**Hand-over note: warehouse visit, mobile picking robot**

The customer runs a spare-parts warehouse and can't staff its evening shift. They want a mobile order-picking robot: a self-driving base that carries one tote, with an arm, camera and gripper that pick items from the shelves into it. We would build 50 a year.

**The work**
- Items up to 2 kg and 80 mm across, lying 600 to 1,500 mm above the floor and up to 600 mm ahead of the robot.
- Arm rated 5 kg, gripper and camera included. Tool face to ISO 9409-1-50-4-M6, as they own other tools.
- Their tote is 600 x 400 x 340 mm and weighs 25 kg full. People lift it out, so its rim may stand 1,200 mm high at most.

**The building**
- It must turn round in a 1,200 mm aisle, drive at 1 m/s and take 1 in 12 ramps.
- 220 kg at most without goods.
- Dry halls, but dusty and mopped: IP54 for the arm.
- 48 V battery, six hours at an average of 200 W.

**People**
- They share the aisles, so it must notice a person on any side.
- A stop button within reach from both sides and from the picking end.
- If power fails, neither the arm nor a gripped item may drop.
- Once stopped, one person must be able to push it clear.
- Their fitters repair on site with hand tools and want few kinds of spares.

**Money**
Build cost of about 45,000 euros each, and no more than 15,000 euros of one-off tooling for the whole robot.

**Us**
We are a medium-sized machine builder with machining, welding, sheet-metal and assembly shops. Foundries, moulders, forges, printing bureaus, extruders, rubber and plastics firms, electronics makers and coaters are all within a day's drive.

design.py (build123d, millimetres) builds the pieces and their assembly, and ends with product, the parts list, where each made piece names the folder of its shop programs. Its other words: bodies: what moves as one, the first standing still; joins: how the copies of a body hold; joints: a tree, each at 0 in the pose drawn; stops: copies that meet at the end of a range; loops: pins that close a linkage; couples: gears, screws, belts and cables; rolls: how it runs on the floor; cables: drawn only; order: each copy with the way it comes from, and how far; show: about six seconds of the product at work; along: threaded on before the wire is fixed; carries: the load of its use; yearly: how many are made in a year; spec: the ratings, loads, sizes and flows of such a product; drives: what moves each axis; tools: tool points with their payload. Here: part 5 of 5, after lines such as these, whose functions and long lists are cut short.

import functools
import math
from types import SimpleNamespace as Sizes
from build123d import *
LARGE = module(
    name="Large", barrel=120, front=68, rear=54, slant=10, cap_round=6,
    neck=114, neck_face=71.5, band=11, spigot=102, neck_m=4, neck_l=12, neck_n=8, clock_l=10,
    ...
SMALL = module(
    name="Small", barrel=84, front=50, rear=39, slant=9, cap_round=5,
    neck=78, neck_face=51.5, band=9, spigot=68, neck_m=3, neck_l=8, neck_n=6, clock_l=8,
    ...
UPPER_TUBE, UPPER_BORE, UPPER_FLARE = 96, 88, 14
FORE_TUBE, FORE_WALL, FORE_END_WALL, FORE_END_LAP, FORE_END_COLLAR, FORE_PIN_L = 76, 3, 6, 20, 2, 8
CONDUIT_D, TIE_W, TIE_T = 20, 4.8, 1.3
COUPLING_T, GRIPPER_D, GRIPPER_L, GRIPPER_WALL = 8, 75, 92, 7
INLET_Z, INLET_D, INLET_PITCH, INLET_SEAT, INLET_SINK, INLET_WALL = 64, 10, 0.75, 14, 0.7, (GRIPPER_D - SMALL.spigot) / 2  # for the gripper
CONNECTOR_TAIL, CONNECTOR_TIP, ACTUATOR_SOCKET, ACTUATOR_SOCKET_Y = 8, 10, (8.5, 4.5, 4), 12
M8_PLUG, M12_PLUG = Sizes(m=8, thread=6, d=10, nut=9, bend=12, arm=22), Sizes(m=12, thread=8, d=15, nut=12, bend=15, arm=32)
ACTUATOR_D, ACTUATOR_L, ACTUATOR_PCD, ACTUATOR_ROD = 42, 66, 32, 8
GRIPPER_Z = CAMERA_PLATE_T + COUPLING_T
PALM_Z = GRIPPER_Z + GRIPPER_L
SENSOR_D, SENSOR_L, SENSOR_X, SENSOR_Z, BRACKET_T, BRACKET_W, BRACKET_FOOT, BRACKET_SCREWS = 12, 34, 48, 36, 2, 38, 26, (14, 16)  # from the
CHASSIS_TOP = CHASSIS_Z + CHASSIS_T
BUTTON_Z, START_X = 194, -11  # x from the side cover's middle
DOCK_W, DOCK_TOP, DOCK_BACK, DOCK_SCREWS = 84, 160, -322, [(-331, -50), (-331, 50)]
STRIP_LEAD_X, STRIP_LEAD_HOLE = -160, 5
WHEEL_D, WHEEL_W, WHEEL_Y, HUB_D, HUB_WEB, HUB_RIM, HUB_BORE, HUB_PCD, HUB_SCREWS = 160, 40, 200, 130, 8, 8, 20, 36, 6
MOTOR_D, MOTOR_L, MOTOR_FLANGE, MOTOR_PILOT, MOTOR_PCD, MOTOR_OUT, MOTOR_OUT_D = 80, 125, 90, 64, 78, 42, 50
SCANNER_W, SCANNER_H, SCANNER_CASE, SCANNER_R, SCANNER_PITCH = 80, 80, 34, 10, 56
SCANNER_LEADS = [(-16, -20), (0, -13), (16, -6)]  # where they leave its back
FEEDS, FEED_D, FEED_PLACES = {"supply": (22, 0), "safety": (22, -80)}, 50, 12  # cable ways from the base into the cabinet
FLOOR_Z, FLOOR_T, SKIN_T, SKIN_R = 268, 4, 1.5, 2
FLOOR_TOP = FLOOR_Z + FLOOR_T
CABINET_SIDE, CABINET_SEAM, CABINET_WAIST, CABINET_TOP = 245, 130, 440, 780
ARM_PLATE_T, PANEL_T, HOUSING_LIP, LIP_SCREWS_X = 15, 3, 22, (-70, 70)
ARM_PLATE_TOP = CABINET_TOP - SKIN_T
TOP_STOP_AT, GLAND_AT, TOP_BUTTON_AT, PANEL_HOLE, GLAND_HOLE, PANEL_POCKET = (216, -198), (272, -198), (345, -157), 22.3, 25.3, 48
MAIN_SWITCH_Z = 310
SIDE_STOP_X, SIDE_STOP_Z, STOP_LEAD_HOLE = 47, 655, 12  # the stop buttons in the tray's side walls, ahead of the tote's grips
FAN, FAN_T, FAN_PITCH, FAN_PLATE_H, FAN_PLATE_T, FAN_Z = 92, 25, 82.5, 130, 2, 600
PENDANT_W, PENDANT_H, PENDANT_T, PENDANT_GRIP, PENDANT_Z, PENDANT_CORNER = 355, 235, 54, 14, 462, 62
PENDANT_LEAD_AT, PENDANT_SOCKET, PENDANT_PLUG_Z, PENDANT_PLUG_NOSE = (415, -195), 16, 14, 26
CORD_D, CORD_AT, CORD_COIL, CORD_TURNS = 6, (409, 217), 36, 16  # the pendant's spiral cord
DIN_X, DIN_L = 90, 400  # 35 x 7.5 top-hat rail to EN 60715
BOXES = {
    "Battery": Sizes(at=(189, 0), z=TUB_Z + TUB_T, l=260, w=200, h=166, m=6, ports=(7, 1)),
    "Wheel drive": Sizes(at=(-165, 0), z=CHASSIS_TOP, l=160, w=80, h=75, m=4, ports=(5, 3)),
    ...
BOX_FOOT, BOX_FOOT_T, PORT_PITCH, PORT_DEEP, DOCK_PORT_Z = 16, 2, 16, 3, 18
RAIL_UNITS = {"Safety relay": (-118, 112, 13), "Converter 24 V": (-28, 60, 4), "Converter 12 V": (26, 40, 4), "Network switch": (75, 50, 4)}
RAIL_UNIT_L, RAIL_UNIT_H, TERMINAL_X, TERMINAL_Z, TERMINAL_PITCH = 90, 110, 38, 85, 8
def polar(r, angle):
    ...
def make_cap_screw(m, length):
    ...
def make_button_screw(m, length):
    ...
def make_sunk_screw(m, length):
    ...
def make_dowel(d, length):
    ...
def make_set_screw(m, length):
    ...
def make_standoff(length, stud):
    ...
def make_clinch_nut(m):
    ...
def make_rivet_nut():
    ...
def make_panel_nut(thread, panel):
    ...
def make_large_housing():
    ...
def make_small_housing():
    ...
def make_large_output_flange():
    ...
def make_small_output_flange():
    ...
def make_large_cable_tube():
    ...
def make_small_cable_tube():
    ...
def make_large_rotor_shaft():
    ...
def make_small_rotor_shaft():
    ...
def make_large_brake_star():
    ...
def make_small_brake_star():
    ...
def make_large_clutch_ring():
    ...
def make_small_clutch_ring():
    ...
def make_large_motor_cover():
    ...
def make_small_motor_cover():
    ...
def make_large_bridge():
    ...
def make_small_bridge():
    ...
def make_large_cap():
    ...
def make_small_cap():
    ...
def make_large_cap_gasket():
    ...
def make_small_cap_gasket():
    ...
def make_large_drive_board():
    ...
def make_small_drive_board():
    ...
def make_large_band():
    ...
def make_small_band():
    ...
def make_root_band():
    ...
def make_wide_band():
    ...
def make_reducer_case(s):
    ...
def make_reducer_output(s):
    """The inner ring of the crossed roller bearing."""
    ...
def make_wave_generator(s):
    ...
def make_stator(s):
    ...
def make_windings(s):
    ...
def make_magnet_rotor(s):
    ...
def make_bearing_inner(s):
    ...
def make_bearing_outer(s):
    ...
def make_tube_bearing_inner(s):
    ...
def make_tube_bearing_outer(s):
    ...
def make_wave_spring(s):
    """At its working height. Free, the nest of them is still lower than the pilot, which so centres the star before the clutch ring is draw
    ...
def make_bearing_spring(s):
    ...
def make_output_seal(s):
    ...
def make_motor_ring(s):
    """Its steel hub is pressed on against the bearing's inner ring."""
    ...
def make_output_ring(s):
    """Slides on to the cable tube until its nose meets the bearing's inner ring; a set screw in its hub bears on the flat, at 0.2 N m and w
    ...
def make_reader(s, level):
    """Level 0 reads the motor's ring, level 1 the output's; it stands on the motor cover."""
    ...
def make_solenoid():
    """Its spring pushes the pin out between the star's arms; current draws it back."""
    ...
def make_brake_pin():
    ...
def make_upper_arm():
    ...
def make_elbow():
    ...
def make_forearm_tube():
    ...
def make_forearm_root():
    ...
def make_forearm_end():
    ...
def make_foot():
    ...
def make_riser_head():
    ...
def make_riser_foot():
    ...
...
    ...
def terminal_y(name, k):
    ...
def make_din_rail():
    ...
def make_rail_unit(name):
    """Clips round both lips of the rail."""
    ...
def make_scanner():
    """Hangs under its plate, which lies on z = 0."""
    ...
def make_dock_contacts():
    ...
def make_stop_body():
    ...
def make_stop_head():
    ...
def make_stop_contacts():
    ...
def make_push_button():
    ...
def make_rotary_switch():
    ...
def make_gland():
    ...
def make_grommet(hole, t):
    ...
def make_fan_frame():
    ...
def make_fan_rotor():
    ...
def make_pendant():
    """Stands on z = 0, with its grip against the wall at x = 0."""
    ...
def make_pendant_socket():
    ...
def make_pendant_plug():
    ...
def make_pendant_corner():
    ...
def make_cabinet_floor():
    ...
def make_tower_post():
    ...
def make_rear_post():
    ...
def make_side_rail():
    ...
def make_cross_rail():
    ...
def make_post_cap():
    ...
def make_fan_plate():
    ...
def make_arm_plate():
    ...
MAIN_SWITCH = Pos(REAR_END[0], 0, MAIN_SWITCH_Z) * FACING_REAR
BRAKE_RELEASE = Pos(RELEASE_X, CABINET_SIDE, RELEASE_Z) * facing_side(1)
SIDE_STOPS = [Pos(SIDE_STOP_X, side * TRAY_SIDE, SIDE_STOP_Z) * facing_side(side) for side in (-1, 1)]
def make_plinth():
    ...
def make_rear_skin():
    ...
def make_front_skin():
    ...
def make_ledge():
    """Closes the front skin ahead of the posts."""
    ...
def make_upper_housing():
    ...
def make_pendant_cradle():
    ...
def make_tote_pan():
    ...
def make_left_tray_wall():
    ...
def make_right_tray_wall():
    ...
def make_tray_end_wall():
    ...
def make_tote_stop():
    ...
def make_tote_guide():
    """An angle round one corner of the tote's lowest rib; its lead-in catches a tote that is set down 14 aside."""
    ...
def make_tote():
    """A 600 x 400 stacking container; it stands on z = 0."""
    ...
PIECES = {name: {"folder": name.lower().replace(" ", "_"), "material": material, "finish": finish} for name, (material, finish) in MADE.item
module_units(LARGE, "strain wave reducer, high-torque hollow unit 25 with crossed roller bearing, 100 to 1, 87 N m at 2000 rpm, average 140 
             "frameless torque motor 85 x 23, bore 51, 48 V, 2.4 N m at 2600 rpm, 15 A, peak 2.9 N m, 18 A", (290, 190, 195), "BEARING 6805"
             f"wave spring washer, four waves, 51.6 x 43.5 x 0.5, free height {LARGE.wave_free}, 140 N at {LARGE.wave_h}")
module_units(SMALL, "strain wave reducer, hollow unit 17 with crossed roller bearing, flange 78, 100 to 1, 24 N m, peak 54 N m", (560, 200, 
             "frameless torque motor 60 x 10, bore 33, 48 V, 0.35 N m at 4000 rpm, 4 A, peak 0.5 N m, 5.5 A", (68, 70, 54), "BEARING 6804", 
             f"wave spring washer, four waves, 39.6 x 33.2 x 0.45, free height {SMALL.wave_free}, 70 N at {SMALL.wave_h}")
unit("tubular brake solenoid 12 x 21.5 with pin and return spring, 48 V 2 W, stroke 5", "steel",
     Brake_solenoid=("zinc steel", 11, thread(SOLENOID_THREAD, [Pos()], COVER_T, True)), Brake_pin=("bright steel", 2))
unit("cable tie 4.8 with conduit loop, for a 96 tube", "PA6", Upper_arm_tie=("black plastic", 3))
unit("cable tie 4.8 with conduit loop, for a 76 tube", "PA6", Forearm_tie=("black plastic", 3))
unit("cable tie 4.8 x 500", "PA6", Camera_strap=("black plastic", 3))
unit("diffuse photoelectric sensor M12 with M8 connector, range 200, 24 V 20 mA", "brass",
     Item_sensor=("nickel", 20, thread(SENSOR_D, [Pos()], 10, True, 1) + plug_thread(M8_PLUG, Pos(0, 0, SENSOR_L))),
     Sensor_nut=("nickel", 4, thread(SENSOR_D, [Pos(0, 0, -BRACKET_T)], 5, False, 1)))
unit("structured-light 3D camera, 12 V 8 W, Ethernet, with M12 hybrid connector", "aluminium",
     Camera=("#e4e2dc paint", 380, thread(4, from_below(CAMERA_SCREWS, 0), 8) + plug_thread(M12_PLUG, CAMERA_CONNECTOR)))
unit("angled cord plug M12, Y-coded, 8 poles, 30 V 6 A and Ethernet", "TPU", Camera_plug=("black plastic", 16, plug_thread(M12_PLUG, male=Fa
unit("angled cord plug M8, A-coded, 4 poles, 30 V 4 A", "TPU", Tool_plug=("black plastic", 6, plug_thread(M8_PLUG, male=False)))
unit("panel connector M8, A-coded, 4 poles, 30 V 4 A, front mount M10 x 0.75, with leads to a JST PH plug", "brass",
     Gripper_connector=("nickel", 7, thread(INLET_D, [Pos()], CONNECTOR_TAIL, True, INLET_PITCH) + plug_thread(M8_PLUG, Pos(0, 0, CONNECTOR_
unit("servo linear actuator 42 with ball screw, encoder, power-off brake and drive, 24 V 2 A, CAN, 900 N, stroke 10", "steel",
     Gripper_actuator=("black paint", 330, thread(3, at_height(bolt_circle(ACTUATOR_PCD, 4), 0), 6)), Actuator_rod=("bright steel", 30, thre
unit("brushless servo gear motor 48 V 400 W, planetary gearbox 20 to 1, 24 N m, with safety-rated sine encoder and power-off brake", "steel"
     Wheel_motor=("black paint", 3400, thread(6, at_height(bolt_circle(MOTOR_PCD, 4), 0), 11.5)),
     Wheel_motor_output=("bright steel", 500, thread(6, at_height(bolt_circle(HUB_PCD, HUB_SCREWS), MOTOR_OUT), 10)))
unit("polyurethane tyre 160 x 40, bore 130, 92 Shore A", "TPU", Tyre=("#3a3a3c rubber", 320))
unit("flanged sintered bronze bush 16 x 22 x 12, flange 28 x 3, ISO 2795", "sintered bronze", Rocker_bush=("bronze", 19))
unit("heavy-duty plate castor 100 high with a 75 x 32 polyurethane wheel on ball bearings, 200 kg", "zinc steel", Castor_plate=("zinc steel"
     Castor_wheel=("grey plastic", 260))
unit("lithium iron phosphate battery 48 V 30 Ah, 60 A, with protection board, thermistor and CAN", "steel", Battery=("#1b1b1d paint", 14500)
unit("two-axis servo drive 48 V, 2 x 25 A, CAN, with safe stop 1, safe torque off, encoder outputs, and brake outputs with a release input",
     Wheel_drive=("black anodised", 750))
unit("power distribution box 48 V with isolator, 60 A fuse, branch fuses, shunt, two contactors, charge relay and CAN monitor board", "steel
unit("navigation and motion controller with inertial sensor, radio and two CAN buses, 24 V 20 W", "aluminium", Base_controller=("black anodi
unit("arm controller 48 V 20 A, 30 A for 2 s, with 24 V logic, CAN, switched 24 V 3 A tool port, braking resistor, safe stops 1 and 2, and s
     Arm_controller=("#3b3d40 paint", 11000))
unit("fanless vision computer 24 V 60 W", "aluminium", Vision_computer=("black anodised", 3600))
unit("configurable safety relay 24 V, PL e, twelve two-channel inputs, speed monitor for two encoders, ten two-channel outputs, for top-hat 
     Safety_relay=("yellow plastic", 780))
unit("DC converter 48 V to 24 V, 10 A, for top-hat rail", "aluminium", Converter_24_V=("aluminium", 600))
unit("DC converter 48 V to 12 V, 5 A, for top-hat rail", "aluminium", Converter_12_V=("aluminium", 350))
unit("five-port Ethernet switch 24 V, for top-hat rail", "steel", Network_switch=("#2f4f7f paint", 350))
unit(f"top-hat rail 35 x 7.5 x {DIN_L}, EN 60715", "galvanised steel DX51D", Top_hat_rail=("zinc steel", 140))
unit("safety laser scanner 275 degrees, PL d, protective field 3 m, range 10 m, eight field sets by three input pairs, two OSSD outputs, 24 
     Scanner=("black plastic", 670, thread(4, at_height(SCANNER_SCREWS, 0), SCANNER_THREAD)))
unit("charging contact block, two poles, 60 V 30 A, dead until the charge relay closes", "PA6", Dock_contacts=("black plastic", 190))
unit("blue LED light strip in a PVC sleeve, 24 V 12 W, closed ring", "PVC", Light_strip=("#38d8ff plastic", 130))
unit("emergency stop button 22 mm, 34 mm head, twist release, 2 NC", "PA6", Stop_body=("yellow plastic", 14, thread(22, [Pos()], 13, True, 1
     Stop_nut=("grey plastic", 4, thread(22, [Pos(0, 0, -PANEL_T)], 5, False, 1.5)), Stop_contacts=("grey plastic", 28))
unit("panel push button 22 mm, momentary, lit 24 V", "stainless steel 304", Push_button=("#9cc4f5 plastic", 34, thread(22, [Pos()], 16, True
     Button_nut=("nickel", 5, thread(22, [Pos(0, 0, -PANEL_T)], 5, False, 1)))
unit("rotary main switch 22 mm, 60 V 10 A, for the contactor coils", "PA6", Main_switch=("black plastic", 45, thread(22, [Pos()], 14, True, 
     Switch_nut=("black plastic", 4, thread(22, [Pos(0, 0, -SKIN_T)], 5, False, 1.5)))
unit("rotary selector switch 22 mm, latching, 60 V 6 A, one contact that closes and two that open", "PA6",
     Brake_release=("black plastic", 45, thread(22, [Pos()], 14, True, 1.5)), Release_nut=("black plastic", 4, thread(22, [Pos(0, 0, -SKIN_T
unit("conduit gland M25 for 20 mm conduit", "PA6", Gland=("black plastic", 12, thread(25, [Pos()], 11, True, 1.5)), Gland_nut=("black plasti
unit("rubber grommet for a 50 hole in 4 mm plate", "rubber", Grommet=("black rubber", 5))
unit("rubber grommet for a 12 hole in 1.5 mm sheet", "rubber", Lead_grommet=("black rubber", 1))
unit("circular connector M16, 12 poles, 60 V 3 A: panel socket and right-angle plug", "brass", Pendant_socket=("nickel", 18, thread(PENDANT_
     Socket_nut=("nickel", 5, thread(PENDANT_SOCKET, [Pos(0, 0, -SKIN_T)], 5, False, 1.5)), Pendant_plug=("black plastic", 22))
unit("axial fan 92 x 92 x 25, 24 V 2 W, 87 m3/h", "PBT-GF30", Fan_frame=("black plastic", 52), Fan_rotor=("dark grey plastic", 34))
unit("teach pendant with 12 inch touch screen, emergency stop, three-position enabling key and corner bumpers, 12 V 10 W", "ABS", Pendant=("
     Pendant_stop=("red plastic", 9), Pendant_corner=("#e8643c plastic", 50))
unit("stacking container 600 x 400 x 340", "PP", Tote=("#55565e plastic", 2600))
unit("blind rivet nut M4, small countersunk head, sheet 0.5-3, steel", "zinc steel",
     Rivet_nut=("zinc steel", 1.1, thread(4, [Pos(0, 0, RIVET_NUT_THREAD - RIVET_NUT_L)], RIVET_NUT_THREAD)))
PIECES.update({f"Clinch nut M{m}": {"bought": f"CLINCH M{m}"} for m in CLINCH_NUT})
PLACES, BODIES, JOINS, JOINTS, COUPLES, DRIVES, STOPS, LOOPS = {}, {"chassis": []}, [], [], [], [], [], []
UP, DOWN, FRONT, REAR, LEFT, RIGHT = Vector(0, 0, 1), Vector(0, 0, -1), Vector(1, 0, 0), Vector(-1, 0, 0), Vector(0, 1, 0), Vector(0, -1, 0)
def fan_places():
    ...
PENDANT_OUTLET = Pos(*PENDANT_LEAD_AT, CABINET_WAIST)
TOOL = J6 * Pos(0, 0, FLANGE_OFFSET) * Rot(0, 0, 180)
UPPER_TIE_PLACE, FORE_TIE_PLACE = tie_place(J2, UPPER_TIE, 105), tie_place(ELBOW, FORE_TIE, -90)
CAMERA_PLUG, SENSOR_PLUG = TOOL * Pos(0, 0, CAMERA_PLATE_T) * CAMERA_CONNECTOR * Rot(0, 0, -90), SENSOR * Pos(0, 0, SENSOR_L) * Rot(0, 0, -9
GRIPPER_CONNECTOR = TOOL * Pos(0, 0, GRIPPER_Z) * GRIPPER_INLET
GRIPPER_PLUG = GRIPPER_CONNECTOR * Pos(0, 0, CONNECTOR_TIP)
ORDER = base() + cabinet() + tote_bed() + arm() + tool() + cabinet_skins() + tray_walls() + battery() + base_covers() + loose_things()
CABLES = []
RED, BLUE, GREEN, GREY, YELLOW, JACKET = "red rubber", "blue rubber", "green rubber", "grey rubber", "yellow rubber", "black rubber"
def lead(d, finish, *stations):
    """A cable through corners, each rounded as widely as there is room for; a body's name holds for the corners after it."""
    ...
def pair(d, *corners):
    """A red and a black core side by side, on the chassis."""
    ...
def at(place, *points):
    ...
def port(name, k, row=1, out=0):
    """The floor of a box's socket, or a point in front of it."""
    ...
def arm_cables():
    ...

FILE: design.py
def tool_cables():
    """The conduit is slit along its length. The three leads have moulded plugs at the tool; their plugs for the cabinet pass both glands."""
    gland, (x, y) = Vector(*GLAND_AT, ARM_PLATE_TOP), TOOL_GLAND
    upper, fore = UPPER_TIE_PLACE * Pos(tie_eye(UPPER_TUBE), 0, 0), FORE_TIE_PLACE * Pos(tie_eye(FORE_TUBE), 0, 0)
    lead(CONDUIT_D, JACKET, gland - UP * PANEL_T, gland + UP * 92, (125, -115, 890), (125, 85, 860), (350, 85, 805), "shoulder", (460, -45, 935),
         "upper arm", *at(upper, (0, 0, -41), (0, 0, 0), (0, 0, 26)), (525, -45, 1262), "forearm", *at(fore, (12, 0, -70), (0, 0, -24), (0, 0, 0), (0, 0, 22), (10, 0, 118)),
         (910, -30, 1012), "wrist 1", (910, -95, 1130), (718, -95, 1128), "wrist 2", (718, -220, 1120), "tool", *at(TOOL, (x, y, -55), (x, y, 0)))

    def into_plug(s, place, out):
        return at(place, (s.arm + out, 0, s.bend), (s.arm, 0, s.bend))

    lead(4, JACKET, "tool", *at(TOOL, (x - 4, y, 0), (x - 4, y, 22)), *into_plug(M8_PLUG, GRIPPER_PLUG, 10))
    lead(4, JACKET, "tool", *at(TOOL, (x + 4, y - 2, 0), (x + 4, y - 2, 26), (50, y + 12, 26), (CAMERA_WAY[0], y + 12, CAMERA_LEAD_Z)), *into_plug(M12_PLUG, CAMERA_PLUG, 0)[1:])
    lead(3, GREY, "tool", *at(TOOL, (x, y + 6, 0), (x, y + 12, 46), (10, y + 14, 70)), *into_plug(M8_PLUG, SENSOR_PLUG, 30))
    z, back, gap = GRIPPER_Z + INLET_Z, PALM_Z - GRIPPER_WALL - ACTUATOR_L, ACTUATOR_D / 2 + 1.5
    lead(2, GREY, "tool", *at(GRIPPER_CONNECTOR, (0, 0, -CONNECTOR_TAIL)),
         *at(TOOL, (0, gap, z), (0, gap + 3, back - 8), (0, ACTUATOR_SOCKET_Y, back - 8), (0, ACTUATOR_SOCKET_Y, back + ACTUATOR_SOCKET[2])))


# ---------------------------------------------------------------- in the base and the cabinet
def into(name, k, row, out):
    return port(name, k, row, out), port(name, k, row)


def terminal(name, side, k, lane):
    """Down from a lane above the rail into a unit's terminal."""
    x, y = DIN_X + side * TERMINAL_X, RAIL_UNITS[name][0] + terminal_y(name, k)
    return Vector(x, y, FLOOR_TOP + RAIL_UNIT_H + 12 + 7 * lane), Vector(x, y, FLOOR_TOP + TERMINAL_Z - PORT_DEEP)


def feed(name, k, low, high):
    """Up through a grommet, in one of the places round its rim."""
    place = Vector(FEEDS[name]) + Vector(polar(FEED_D / 2 - 8, 360 / FEED_PLACES * k))
    return place + UP * low, place + UP * high


def up_to(k, low, name, place, lane):
    """The safety relay's leads have a grommet of their own."""
    over, end = terminal(name, -1, place, lane)
    return *feed("safety" if name == "Safety relay" else "supply", k, low, over.Z), over, end


def out_of(name, k, row, out):
    return into(name, k, row, out)[::-1]


def off_rail(name, side, k, lane):
    return terminal(name, side, k, lane)[::-1]


def to_rail(start, k, *unit_terminal):
    """Level from a lead's start to a grommet, and up to a unit on the rail."""
    return *start, *up_to(k, Vector(start[-1]).Z, *unit_terminal)


def to_box(start, *socket_):
    """Level from a lead's start, and down into a box's socket."""
    front, floor = into(*socket_)
    return *start, Vector(front.X, front.Y, Vector(start[-1]).Z), front, floor


def to_cabinet(start, k, z, y):
    """Up through the supply's grommet, and along the cabinet to the left."""
    low, over = feed("supply", k, start[-1].Z, z)
    return *start, low, over, Vector(over.X, y, z)

def base_cables():
    """They keep out of the scanners' fields."""
    power, drive, brain, relay = "Power box", "Wheel drive", "Base controller", "Safety relay"
    box, z = BOXES[power], CHASSIS_TOP + DOCK_PORT_Z
    pair(4.5, (DOCK_BACK - 10, DOCK_W / 2, z), (DOCK_BACK - 10, box.at[1], z), (box.at[0] - box.l / 2 + PORT_DEEP, box.at[1], z))
    lead(6, RED, *out_of("Battery", 2, 1, 20), *into(power, 2, 1, 48))
    lead(6, JACKET, *out_of("Battery", -2, 1, 32), *into(power, -2, 1, 20))
    pair(5, *out_of(power, -2, 3, 28), *into(drive, 1, 1, 20))
    for name, side in (("left", 1), ("right", -1)):
        start = out_of(drive, 2 * side, 3, 24)
        lead(6, JACKET, *start, f"{name} rocker", (0, side * 40, start[0].Z), (0, side * 40, WHEEL_D / 2 + MOTOR_D / 2 - 6))
    start, middle, end = out_of(power, 0, 1, 36), Vector(FEEDS["supply"]), port("Arm controller", 2, 2)
    pair(5, *start, middle + UP * start[0].Z, middle + UP * 400, (middle.X, end.Y, end.Z), end)
    pair(2.5, *to_rail(out_of(power, 0, 3, 44), 10, "Converter 24 V", 2, 2))
    pair(2.5, *to_rail(out_of(power, 1, 2, 32), 6, "Converter 12 V", 2, 1))
    pair(2, *to_rail(out_of(brain, 1, 2, 60), 0, "Converter 24 V", 3, 0))
    lead(5, BLUE, *to_rail(out_of(brain, 0, 3, 52), 5, "Network switch", 1, 2))
    pair(2, *to_cabinet(out_of(power, 2, 2, 20), 2, MAIN_SWITCH_Z, 175), (-300, 175, MAIN_SWITCH_Z), (-300, 0, MAIN_SWITCH_Z), *at(MAIN_SWITCH, (0, 0, -40)))
    # the brake release: out to its switch, and on to the wheel drive's release input
    pair(2, *to_cabinet(out_of(power, 1, 1, 24), 3, 330, 150), *at(BRAKE_RELEASE, (0, 5, -90), (0, 5, -40)))
    pair(2, *out_of(power, 1, 3, 20), *into(drive, -1, 3, 32))
    # CAN from the base controller to the wheel drive, the power box and the battery
    lead(3, GREEN, *out_of(brain, 2, 3, 28), *into(drive, -2, 2, 40))
    lead(3, GREEN, *out_of(brain, 2, 1, 28), *into(power, 0, 2, 28))
    lead(3, GREEN, *out_of(brain, 0, 2, 60), *into("Battery", -3, 1, 60))
    # to the safety relay: contactors, the wheels' safe stop, their encoders, and the base controller's request for a field
    lead(3, YELLOW, *to_rail(out_of(power, -2, 2, 48), 11, relay, 1, 2))
    lead(3, YELLOW, *to_rail(out_of(drive, 1, 2, 56), 10, relay, 10, 0))
    lead(3, YELLOW, *to_rail(out_of(drive, -2, 1, 76), 9, relay, 2, 1))
    lead(3, GREY, *to_rail(out_of(brain, -1, 3, 80), 7, relay, 0, 1))
    # each scanner's supply and data, its OSSD pair, and the inputs that select its field
    for place, data, *safe in zip(SCANNER_PLACES, ((34, 2, 2, 72), (64, -2, 3, 20), (44, 0, 1, 28)),
                                  ((24, 4, 4, 3), (44, 2, 11, 8), (74, 1, 7, 3)), ((54, 8, 3, 0), (24, 0, 9, 2), (54, 6, 6, 0))):
        starts = [at(place, (-SCANNER_W / 2, y, z), (-SCANNER_W / 2 - out, y, z)) for (y, z), (out, *_) in zip(SCANNER_LEADS, (data, *safe))]
        lead(4, GREY, *to_box(starts[0], brain, *data[1:]))
        for start, (_, k, *terminal_lane) in zip(starts[1:], safe):
            lead(3, YELLOW, *to_rail(start, k, relay, *terminal_lane))
    pair(1.6, *to_box([*at(STRIP_LEAD, (0, 0, 0), (0, 0, -30)), (STRIP_LEAD_X, -170, 206), (STRIP_LEAD_X, -110, 206)], brain, 1, 1, 20))

    for side, cover, (x, z), socket_ in zip((-1, 1), side_cover_places(), ((-10, 176), (-35, BUTTON_Z)), ((-1, 2, 60), (-1, 1, 20))):
        pair(1.6, *to_box([*at(cover * START_BUTTON, (0, 6, -30), (0, 6, -59)), (x, side * 145, z), (x, side * 110, z)], brain, *socket_))


def cabinet_cables():
    supply, relay, switch, arm_box, vision = "Converter 24 V", "Safety relay", "Network switch", "Arm controller", "Vision computer"
    pair(2, *off_rail(supply, 1, 2, 5), *terminal(relay, 1, 10, 5))
    pair(2, *off_rail(supply, -1, 1, 2), *terminal(switch, -1, 0, 2))
    pair(2.5, *to_box(off_rail(supply, 1, 0, 0), vision, 0, 1, 18))
    pair(2.5, *off_rail(supply, -1, 0, 5), *into(arm_box, -2, 2, 26))
    lead(5, BLUE, *to_box(off_rail(switch, 1, 2, 2), vision, 4, 1, 26))
    lead(5, BLUE, *off_rail(switch, -1, 3, 0), *into(arm_box, 4, 2, 34))
    # the arm's emergency stop, its safeguard stop and reduced speed, and its signal that it is stowed
    for start, socket_ in (((3, 3), (-8, 2, 50)), ((7, 2), (-3, 2, 90)), ((8, 9), (-4, 1, 80))):
        lead(3, YELLOW, *off_rail(relay, 1, *start), *into(arm_box, *socket_))
    lead(3, YELLOW, *off_rail(relay, 1, 12, 1), *at(BRAKE_RELEASE, (0, -5, -90), (0, -5, -40)))
    for stop, k in zip(SIDE_STOPS, (5, 12)):  # straight in through the rear skin, and down to the relay
        over, end = terminal(relay, -1, k, 1)
        lead(3, YELLOW, *at(stop, (5, 0, -47)), (over.X, over.Y, SIDE_STOP_Z), over, end)
    for place, start in zip(fan_places(), (off_rail(supply, 1, 1, 2), off_rail(supply, 1, 3, 9))):
        edge = (place * Pos(0, 0, FAN_PLATE_T + 8)).position - UP * FAN / 2
        pair(1.6, *start, (edge.X, edge.Y, start[-1].Z), edge)
    below = ARM_PLATE_TOP - PANEL_T
    (x, y), button = GLAND_AT, Vector(*TOP_BUTTON_AT, ARM_PLATE_TOP - 30)

    def rising(start, x, y, top, aside):
        return *start, (x, y + aside, start[-1].Z), (x, y + aside, 660), (x, y, 700), (x, y, top)

    lead(3, YELLOW, *rising(off_rail(relay, 1, 5, 8), *TOP_STOP_AT, ARM_PLATE_TOP - 47, 30))
    lead(4, JACKET, *rising(out_of(arm_box, -6, 2, 190), x - 4, y - 3, below, 38))
    lead(3, GREY, *rising(out_of(arm_box, -6, 1, 190), x - 4, y + 4, below, 46))
    lead(4, JACKET, *rising(off_rail("Converter 12 V", 1, 1, 12), x + 3, y + 4, below, 54))
    start = out_of(vision, -4, 1, 26)
    lead(4, BLUE, *rising([*start, start[-1] + UP * 96], x + 3, y - 4, below, 38))
    over, end = terminal(relay, 1, 9, 6)
    pair(1.6, button, button - UP * 22, button + Vector(-40, 0, -40), (button.X - 40, button.Y, over.Z), over, end)
    x, y = PENDANT_LEAD_AT
    lead(6, JACKET, (x, y + 3, CABINET_WAIST - 14), (x, y + 3, 385), (330, y + 3, 385), (200, -20, 470), *into(arm_box, 7, 1, 100))
    over, end = terminal(relay, 1, 2, 0)
    lead(3, YELLOW, (x, y - 3, CABINET_WAIST - 14), (x, y - 3, over.Z), (300, y - 3, over.Z), over, end)


def pendant_cord():
    """Along the ledge, and up through its coils to the pendant's side; it draws out to 2 m."""
    (x, y), z, r = CORD_AT, CABINET_WAIST + PENDANT_PLUG_Z, CORD_COIL / 2
    round_about = [(x - r, y + r), (x + r, y + r), (x + r, y - r), (x - r, y - r)]
    coils = [(*round_about[k % 4], z + k * (CORD_D + 1) / 4) for k in range(4 * CORD_TURNS - 2)]
    lead(CORD_D, JACKET, *at(PENDANT_OUTLET, (0, PENDANT_PLUG_NOSE, PENDANT_PLUG_Z), (0, PENDANT_PLUG_NOSE + 30, PENDANT_PLUG_Z)), (x - r, y - 3 * r, z), *coils,
         (x + r, PENDANT_W / 2 - 4, coils[-1][2]))


arm_cables()
tool_cables()
base_cables()
cabinet_cables()
pendant_cord()


def copies(name, piece):
    return [place * piece for place in PLACES[name]]


if __name__ == "__main__":
    assembly = Compound(children=[
        *copies("Chassis plate", make_chassis_plate()),  # Chassis plate
        *copies("Chassis beam", make_chassis_beam()),  # Chassis beam
        *copies("Cover stay", make_cover_stay()),  # Cover stay
        *copies("Skirt", make_skirt()),  # Skirt
        *copies("Front skirt", make_front_skirt()),  # Front skirt
        *copies("Battery tub", make_battery_tub()),  # Battery tub
        *copies("Castor plate", make_castor_plate()),  # Castor plate
        *copies("Castor fork", make_castor_fork()),  # Castor fork
        *copies("Castor wheel", make_castor_wheel()),  # Castor wheel
        *copies("Rocker", make_rocker()),  # Rocker
        *copies("Clevis", make_clevis()),  # Clevis
        *copies("Wheel motor", make_wheel_motor()),  # Wheel motor
        *copies("Wheel motor output", make_wheel_motor_output()),  # Wheel motor output
        *copies("Wheel hub", make_wheel_hub()),  # Wheel hub
        *copies("Castor foot", make_castor_foot()),  # Castor foot
        *copies("Rocker bush", make_rocker_bush()),  # Rocker bush
        *copies("Tyre", make_tyre()),  # Tyre
        *copies("Deck", make_deck()),  # Deck
        *copies("Base lid", make_base_lid()),  # Base lid
        *copies("Light strip", make_light_strip()),  # Light strip
        *copies("Spacer", make_spacer()),  # Spacer
        *copies("Cabinet floor", make_cabinet_floor()),  # Cabinet floor
        *copies("Tower post", make_tower_post()),  # Tower post
        *copies("Rear post", make_rear_post()),  # Rear post
        *copies("Post cap", make_post_cap()),  # Post cap
        *copies("Side rail", make_side_rail()),  # Side rail
        *copies("Cross rail", make_cross_rail()),  # Cross rail
        *copies("Fan plate", make_fan_plate()),  # Fan plate
        *copies("Front skin", make_front_skin()),  # Front skin
        *copies("Ledge", make_ledge()),  # Ledge
        *copies("Plinth", make_plinth()),  # Plinth
        *copies("Grommet", make_grommet(FEED_D, FLOOR_T)),  # Grommet
        *copies("Pendant socket", make_pendant_socket()),  # Pendant socket
        *copies("Socket nut", make_panel_nut(PENDANT_SOCKET, SKIN_T)),  # Socket nut
        *copies("Pendant plug", make_pendant_plug()),  # Pendant plug
        *copies("Fan frame", make_fan_frame()),  # Fan frame
        *copies("Fan rotor", make_fan_rotor()),  # Fan rotor
        *copies("Top hat rail", make_din_rail()),  # Top hat rail
        *copies("Safety relay", make_rail_unit("Safety relay")),  # Safety relay
        *copies("Converter 24 V", make_rail_unit("Converter 24 V")),  # Converter 24 V
        *copies("Converter 12 V", make_rail_unit("Converter 12 V")),  # Converter 12 V
        *copies("Network switch", make_rail_unit("Network switch")),  # Network switch
        *copies("Arm plate", make_arm_plate()),  # Arm plate
        *copies("Riser", make_riser()),  # Riser
        *copies("Riser foot", make_riser_foot()),  # Riser foot
        *copies("Stop head", make_stop_head()),  # Stop head
        *copies("Stop body", make_stop_body()),  # Stop body
        *copies("Stop nut", make_panel_nut(22, PANEL_T)),  # Stop nut
        *copies("Stop contacts", make_stop_contacts()),  # Stop contacts
        *copies("Push button", make_push_button()),  # Push button
        *copies("Button nut", make_panel_nut(22, PANEL_T)),  # Button nut
        *copies("Gland", make_gland()),  # Gland
        *copies("Gland nut", make_panel_nut(25, 0)),  # Gland nut
        *copies("Riser head", make_riser_head()),  # Riser head
        *copies("Tote pan", make_tote_pan()),  # Tote pan
        *copies("Tote stop", make_tote_stop()),  # Tote stop
        *copies("Tote guide", make_tote_guide()),  # Tote guide
        *copies("Large housing", make_large_housing()),  # Large housing
        *copies("Large stator", make_stator(LARGE)),  # Large stator
        *copies("Large reducer case", make_reducer_case(LARGE)),  # Large reducer case
        *copies("Large reducer output", make_reducer_output(LARGE)),  # Large reducer output
        *copies("Large wave generator", make_wave_generator(LARGE)),  # Large wave generator
        *copies("Large rotor shaft", make_large_rotor_shaft()),  # Large rotor shaft
        *copies("Large magnet rotor", make_magnet_rotor(LARGE)),  # Large magnet rotor
        *copies("Large wave spring", make_wave_spring(LARGE)),  # Large wave spring
        *copies("Large brake star", make_large_brake_star()),  # Large brake star
        *copies("Large motor cover", make_large_motor_cover()),  # Large motor cover
        *copies("Large bearing outer ring", make_bearing_outer(LARGE)),  # Large bearing outer ring
        *copies("Large bearing inner ring", make_bearing_inner(LARGE)),  # Large bearing inner ring
        *copies("Large bearing spring", make_bearing_spring(LARGE)),  # Large bearing spring
        *copies("Large bridge", make_large_bridge()),  # Large bridge
        *copies("Large tube bearing outer ring", make_tube_bearing_outer(LARGE)),  # Large tube bearing outer ring
        *copies("Large tube bearing inner ring", make_tube_bearing_inner(LARGE)),  # Large tube bearing inner ring
        *copies("Brake solenoid", make_solenoid()),  # Brake solenoid
        *copies("Brake pin", make_brake_pin()),  # Brake pin
        *copies("Large output flange", make_large_output_flange()),  # Large output flange
        *copies("Large cable tube", make_large_cable_tube()),  # Large cable tube
        *copies("Large windings", make_windings(LARGE)),  # Large windings
        *copies("Large clutch ring", make_large_clutch_ring()),  # Large clutch ring
        *copies("Large output seal", make_output_seal(LARGE)),  # Large output seal
        *copies("Large motor ring", make_motor_ring(LARGE)),  # Large motor ring
        *copies("Large motor reader", make_reader(LARGE, 0)),  # Large motor reader
        *copies("Large output ring", make_output_ring(LARGE)),  # Large output ring
        *copies("Large output reader", make_reader(LARGE, 1)),  # Large output reader
        *copies("Large drive board", make_large_drive_board()),  # Large drive board
        *copies("Large cap gasket", make_large_cap_gasket()),  # Large cap gasket
        *copies("Large cap", make_large_cap()),  # Large cap
        *copies("Small housing", make_small_housing()),  # Small housing
        *copies("Small stator", make_stator(SMALL)),  # Small stator
        *copies("Small reducer case", make_reducer_case(SMALL)),  # Small reducer case
        *copies("Small reducer output", make_reducer_output(SMALL)),  # Small reducer output
        *copies("Small wave generator", make_wave_generator(SMALL)),  # Small wave generator
        *copies("Small rotor shaft", make_small_rotor_shaft()),  # Small rotor shaft
        *copies("Small magnet rotor", make_magnet_rotor(SMALL)),  # Small magnet rotor
        *copies("Small wave spring", make_wave_spring(SMALL)),  # Small wave spring
        *copies("Small brake star", make_small_brake_star()),  # Small brake star
        *copies("Small motor cover", make_small_motor_cover()),  # Small motor cover
        *copies("Small bearing outer ring", make_bearing_outer(SMALL)),  # Small bearing outer ring
        *copies("Small bearing inner ring", make_bearing_inner(SMALL)),  # Small bearing inner ring
        *copies("Small bearing spring", make_bearing_spring(SMALL)),  # Small bearing spring
        *copies("Small bridge", make_small_bridge()),  # Small bridge
        *copies("Small tube bearing outer ring", make_tube_bearing_outer(SMALL)),  # Small tube bearing outer ring
        *copies("Small tube bearing inner ring", make_tube_bearing_inner(SMALL)),  # Small tube bearing inner ring
        *copies("Small output flange", make_small_output_flange()),  # Small output flange
        *copies("Small cable tube", make_small_cable_tube()),  # Small cable tube
        *copies("Small windings", make_windings(SMALL)),  # Small windings
        *copies("Small clutch ring", make_small_clutch_ring()),  # Small clutch ring
        *copies("Small output seal", make_output_seal(SMALL)),  # Small output seal
        *copies("Small motor ring", make_motor_ring(SMALL)),  # Small motor ring
        *copies("Small motor reader", make_reader(SMALL, 0)),  # Small motor reader
        *copies("Small output ring", make_output_ring(SMALL)),  # Small output ring
        *copies("Small output reader", make_reader(SMALL, 1)),  # Small output reader
        *copies("Small drive board", make_small_drive_board()),  # Small drive board
        *copies("Small cap gasket", make_small_cap_gasket()),  # Small cap gasket
        *copies("Small cap", make_small_cap()),  # Small cap
        *copies("Foot", make_foot()),  # Foot
        *copies("Large band", make_large_band()),  # Large band
        *copies("Upper arm", make_upper_arm()),  # Upper arm
        *copies("Wide band", make_wide_band()),  # Wide band
        *copies("Elbow", make_elbow()),  # Elbow
        *copies("Forearm tube", make_forearm_tube()),  # Forearm tube
        *copies("Forearm root", make_forearm_root()),  # Forearm root
        *copies("Root band", make_root_band()),  # Root band
        *copies("Forearm end", make_forearm_end()),  # Forearm end
        *copies("Small band", make_small_band()),  # Small band
        *copies("Tool flange", make_tool_flange()),  # Tool flange
        *copies("Upper arm tie", make_conduit_tie(UPPER_TUBE)),  # Upper arm tie
        *copies("Forearm tie", make_conduit_tie(FORE_TUBE)),  # Forearm tie
        *copies("Camera plate", make_camera_plate()),  # Camera plate
        *copies("Camera", make_camera()),  # Camera
        *copies("Camera hood", make_camera_hood()),  # Camera hood
        *copies("Camera strap", make_camera_strap()),  # Camera strap
        *copies("Coupling", make_coupling()),  # Coupling
        *copies("Gripper actuator", make_actuator()),  # Gripper actuator
        *copies("Actuator rod", make_actuator_rod()),  # Actuator rod
        *copies("Palm", make_palm()),  # Palm
        *copies("Gripper body", make_gripper_body()),  # Gripper body
        *copies("Gripper connector", make_gripper_connector()),  # Gripper connector
        *copies("Tool plug", make_cord_plug(M8_PLUG)),  # Tool plug
        *copies("Camera plug", make_cord_plug(M12_PLUG)),  # Camera plug
        *copies("Spool", make_spool()),  # Spool
        *copies("Finger", make_finger()),  # Finger
        *copies("Finger pad", make_finger_pad()),  # Finger pad
        *copies("Crank", make_crank()),  # Crank
        *copies("Outer link", make_outer_link()),  # Outer link
        *copies("Sensor bracket", make_sensor_bracket()),  # Sensor bracket
        *copies("Item sensor", make_item_sensor()),  # Item sensor
        *copies("Sensor nut", make_panel_nut(SENSOR_D, BRACKET_T)),  # Sensor nut
        *copies("Vision computer", make_box("Vision computer")),  # Vision computer
        *copies("Arm controller", make_box("Arm controller")),  # Arm controller
        *copies("Rear skin", make_rear_skin()),  # Rear skin
        *copies("Main switch", make_rotary_switch()),  # Main switch
        *copies("Switch nut", make_panel_nut(22, SKIN_T)),  # Switch nut
        *copies("Brake release", make_rotary_switch()),  # Brake release
        *copies("Release nut", make_panel_nut(22, SKIN_T)),  # Release nut
        *copies("Upper housing", make_upper_housing()),  # Upper housing
        *copies("Pendant cradle", make_pendant_cradle()),  # Pendant cradle
        *copies("Lead grommet", make_grommet(STOP_LEAD_HOLE, SKIN_T)),  # Lead grommet
        *copies("Left tray wall", make_left_tray_wall()),  # Left tray wall
        *copies("Right tray wall", make_right_tray_wall()),  # Right tray wall
        *copies("Tray end wall", make_tray_end_wall()),  # Tray end wall
        *copies("Scanner", make_scanner()),  # Scanner
        *copies("Scanner plate", make_scanner_plate()),  # Scanner plate
        *copies("Battery", make_battery()),  # Battery
        *copies("Wheel drive", make_box("Wheel drive")),  # Wheel drive
        *copies("Power box", make_box("Power box")),  # Power box
        *copies("Base controller", make_box("Base controller")),  # Base controller
        *copies("Dock contacts", make_dock_contacts()),  # Dock contacts
        *copies("Side cover", make_side_cover()),  # Side cover
        *copies("Front left cover", make_front_left_cover()),  # Front left cover
        *copies("Front right cover", make_front_right_cover()),  # Front right cover
        *copies("Front window", make_front_window()),  # Front window
        *copies("Rear left cover", make_rear_left_cover()),  # Rear left cover
        *copies("Rear right cover", make_rear_right_cover()),  # Rear right cover
        *copies("Rear window", make_rear_window()),  # Rear window
        *copies("Pendant", make_pendant()),  # Pendant
        *copies("Pendant stop", make_stop_head()),  # Pendant stop
        *copies("Pendant corner", make_pendant_corner()),  # Pendant corner
        *copies("Tote", make_tote()),  # Tote
        *copies("Clinch nut M4", make_clinch_nut(4)),  # Clinch nut M4
        *copies("Clinch nut M6", make_clinch_nut(6)),  # Clinch nut M6
        *copies("Rivet nut", make_rivet_nut()),  # Rivet nut
        *copies("Button screw M3x6", make_button_screw(3, 6)),  # Button screw M3x6
        *copies("Button screw M3x8", make_button_screw(3, 8)),  # Button screw M3x8
        *copies("Button screw M4x6", make_button_screw(4, 6)),  # Button screw M4x6
        *copies("Button screw M4x8", make_button_screw(4, 8)),  # Button screw M4x8
        *copies("Button screw M4x10", make_button_screw(4, 10)),  # Button screw M4x10
        *copies("Button screw M4x12", make_button_screw(4, 12)),  # Button screw M4x12
        *copies("Button screw M4x14", make_button_screw(4, 14)),  # Button screw M4x14
        *copies("Button screw M4x16", make_button_screw(4, 16)),  # Button screw M4x16
        *copies("Button screw M6x16", make_button_screw(6, 16)),  # Button screw M6x16
        *copies("Button screw M8x16", make_button_screw(8, 16)),  # Button screw M8x16
        *copies("Cap screw M2.5x8", make_cap_screw(2.5, 8)),  # Cap screw M2.5x8
        *copies("Cap screw M3x8", make_cap_screw(3, 8)),  # Cap screw M3x8
        *copies("Cap screw M3x10", make_cap_screw(3, 10)),  # Cap screw M3x10
        *copies("Cap screw M3x12", make_cap_screw(3, 12)),  # Cap screw M3x12
        *copies("Cap screw M3x16", make_cap_screw(3, 16)),  # Cap screw M3x16
        *copies("Cap screw M3x25", make_cap_screw(3, 25)),  # Cap screw M3x25
        *copies("Cap screw M3x40", make_cap_screw(3, 40)),  # Cap screw M3x40
        *copies("Cap screw M4x6", make_cap_screw(4, 6)),  # Cap screw M4x6
        *copies("Cap screw M4x10", make_cap_screw(4, 10)),  # Cap screw M4x10
        *copies("Cap screw M4x12", make_cap_screw(4, 12)),  # Cap screw M4x12
        *copies("Cap screw M4x14", make_cap_screw(4, 14)),  # Cap screw M4x14
        *copies("Cap screw M4x20", make_cap_screw(4, 20)),  # Cap screw M4x20
        *copies("Cap screw M4x25", make_cap_screw(4, 25)),  # Cap screw M4x25
        *copies("Cap screw M4x30", make_cap_screw(4, 30)),  # Cap screw M4x30
        *copies("Cap screw M6x8", make_cap_screw(6, 8)),  # Cap screw M6x8
        *copies("Cap screw M6x16", make_cap_screw(6, 16)),  # Cap screw M6x16
        *copies("Cap screw M6x20", make_cap_screw(6, 20)),  # Cap screw M6x20
        *copies("Cap screw M6x30", make_cap_screw(6, 30)),  # Cap screw M6x30
        *copies("Cap screw M6x60", make_cap_screw(6, 60)),  # Cap screw M6x60
        *copies("Cap screw M8x16", make_cap_screw(8, 16)),  # Cap screw M8x16
        *copies("Cap screw M8x20", make_cap_screw(8, 20)),  # Cap screw M8x20
        *copies("Cap screw M8x30", make_cap_screw(8, 30)),  # Cap screw M8x30
        *copies("Dowel 4x8", make_dowel(4, 8)),  # Dowel 4x8
        *copies("Dowel 4x10", make_dowel(4, 10)),  # Dowel 4x10
        *copies("Dowel 5x32", make_dowel(5, 32)),  # Dowel 5x32
        *copies("Dowel 5x40", make_dowel(5, 40)),  # Dowel 5x40
        *copies("Dowel 6x16", make_dowel(6, 16)),  # Dowel 6x16
        *copies("Dowel 6x20", make_dowel(6, 20)),  # Dowel 6x20
        *copies("Dowel 16x45", make_dowel(16, 45)),  # Dowel 16x45
        *copies("Set screw M3x4", make_set_screw(3, 4)),  # Set screw M3x4
        *copies("Standoff 8", make_standoff(8, 5)),  # Standoff 8
        *copies("Standoff 15", make_standoff(15, 5)),  # Standoff 15
        *copies("Standoff 25", make_standoff(25, 8)),  # Standoff 25
        *copies("Standoff 30", make_standoff(30, 8)),  # Standoff 30
        *copies("Sunk screw M3x8", make_sunk_screw(3, 8)),  # Sunk screw M3x8
        *copies("Sunk screw M4x10", make_sunk_screw(4, 10)),  # Sunk screw M4x10
        *copies("Sunk screw M4x12", make_sunk_screw(4, 12)),  # Sunk screw M4x12
        *copies("Sunk screw M8x25", make_sunk_screw(8, 25)),  # Sunk screw M8x25
    ])

product = {
    "name": "Mobile cobot picking robot",
    "yearly": 50,

    "pieces": PIECES,
    "bodies": BODIES,
    "joins": JOINS,
    "joints": JOINTS,
    "stops": STOPS,
    "loops": LOOPS,
    "couples": COUPLES,
    "drives": DRIVES,
    "rolls": {"along": [1, 0, 0], "wheels": [["left wheel", "Tyre-1"], ["right wheel", "Tyre-2"], *[[f"castor {k} wheel", f"Castor wheel-{k}"] for k in range(1, 5)]]},
    "tools": [{"on": "Tool flange-1", "at": tuple(TOOL.position), "payload_kg": 5}],
    # Supply rails
    #   48 V, 60 A    battery (charged through the dock contacts and the charge relay) -> power box: isolator, 60 A fuse, shunt, two contactors
    #   48 V, 50 A    power box, after the contactors -> wheel drive (2 x 6 mm2)
    #   48 V, 30 A    power box, after the contactors -> arm controller (2 x 6 mm2) -> arm bus, which it limits to 20 A, and to 30 A for 2 s
    #   48 V, 10 A    power box, a fuse each -> both converters; every supply is a red and a black core
    #   48 V, 2 A     power box, by a fuse of its own ahead of the contactors -> brake release switch -> power box -> wheel drive's release input
    #   24 V, 10 A    converter 24 V -> safety relay, network switch, vision computer, base controller, fans, and the arm controller's logic, which so outlasts a stop
    #   24 V, 3 A     arm controller's tool port, made from its 48 V and so dead after a stop button -> gripper and item sensor
    #   12 V, 5 A     converter 12 V -> camera
    #   12 V (gate drivers) and 3.3 V (controller, encoders), 0.6 A each: two step-down converters on each drive board, from the arm bus
    # Loads and inputs
    #   J1 to J6      arm bus from board to board through the hollow shafts; it ends at J6. Red 48 V and black 0 V: 1.5 mm2 in FEP with XT30 plugs (30 A) throughout;
    #                 yellow: the CAN pair, with JST GH plugs. It has 120 ohms at each end: in the arm controller, and on J6's board, whose jumper is soldered shut
    #   each joint    motor, 18 A or 5.5 A at its peak: three half bridges of its board, by three cores; brake solenoid, 2 W: the board's brake switch, by two
    #                 with a Pico-Lock plug, which fits no other socket; motor encoder: its A, B and index input (five poles), output encoder: its SPI input (six poles),
    #                 each by a flat grey lead
    #   wheels        motor (10 A, peak 20 A), brake and encoder: one channel of the wheel drive, by a black hybrid cable; CAN from the base controller, by a green lead.
    #                 They start at 0.8 m/s2, and stop at 1.2
    #   brake release feeds both wheel brakes through diodes, so that one person can push the robot with the main switch off, after a stop, or with a dead drive
    #   charging      battery (charge, cell voltages, temperature) and power box (shunt, dock voltage, charge relay): base controller, each by a green CAN lead.
    #                 It tops up between orders and docks at 15 % at the latest, closes the charge relay on the charger's voltage, opens it when full, too warm or about to leave, and shuts down at 10 %,
    #                 which is left for the brake release
    #   gripper       drive, encoder and brake are in the actuator: 24 V and CAN from the arm controller, by a black lead through the conduit to an M8 plug,
    #                 and from its connector by a grey one; item sensor: a grey lead with an M8 plug
    #   camera        12 V and Ethernet (vision computer) to an M12 plug, drawn as one black lead from the conduit on
    #   scanners      24 V and Ethernet: base controller, by grey leads
    #   pendant       its spiral cord, the socket in the ledge, and a black lead to the arm controller, with the enabling key
    #   light strip and side buttons: base controller; fans: converter 24 V; each by a red and black pair
    #   main switch   the coils and the converters' relay in the power box, by a red and black pair
    # Stop circuit, by yellow leads at the safety relay
    #   inputs        four stop buttons (both sides, top, pendant), the top push button as reset, the brake release, the OSSD pairs of the three scanners,
    #                 both wheel encoders, and the arm controller's "arm stowed"; by a grey lead, the base controller's request to drive, pick or dock
    #   outputs       three field-select pairs, shared by the scanners; the wheel drive's safe stop; the arm's emergency stop, safeguard stop and reduced speed; contactors
    #   driving       only with the arm stowed. The relay sets the fields from the wheels' speed and direction: 1.0 m in the way of travel up to 1.2 m/s, 0.4 m up to 0.6,
    #                 0.2 m up to 0.3 or when turning on the spot. What lies the other way is outside the field, so the robot can back away from it
    #   docking       under 0.1 m/s, the rear field leaves out the dock's width
    #   picking       only with both wheels at rest and their torque off. The field reaches 1.5 m, but ends short of the rack; while it is broken the arm is held
    #                 to 250 mm/s and to its force limit, and a field of 0.5 m that is then selected stops it
    #   a scanner     a controlled stop. The wheel drive brakes its motors, and at rest their torque goes off and the brakes shut. The arm's motors brake it on its path
    #                 and hold it under power, with the pins drawn back. Both go on when the field is clear
    #   a button      wheel drive and arm controller brake their motors, then the relay cuts their torque and drops the contactors: all brakes close, and the gripper's holds its item.
    #                 The brake release does the same, but for the wheels' brakes. The arm's pins so fall in at speed only if the power fails
    "cables": CABLES,
    "order": ORDER,
    "show": [
        {"move": {"grip": -4}, "seconds": 0.5},
        {"move": {"J2": -40, "J3": 4, "J4": -36, "J5": 10}, "seconds": 1},
        {"move": {"J1": 176, "J3": -8, "J4": -135, "J6": 90}, "seconds": 1.8},
        {"move": {"J2": -46, "J3": 16, "J4": -120}, "seconds": 0.7},
        {"move": {"grip": 3}, "seconds": 0.5},
        {"move": {"J2": -52, "J3": 0, "J4": -142}, "seconds": 0.6},
        {"move": {"roll": 400}, "seconds": 1.8},
    ],
    "carries": [{"on": ["Tote pan-1"], "newtons": 250}],
    "spec": {"grams": 180000, "volts": 48, "watts": 200, "run_hours": 6},
}
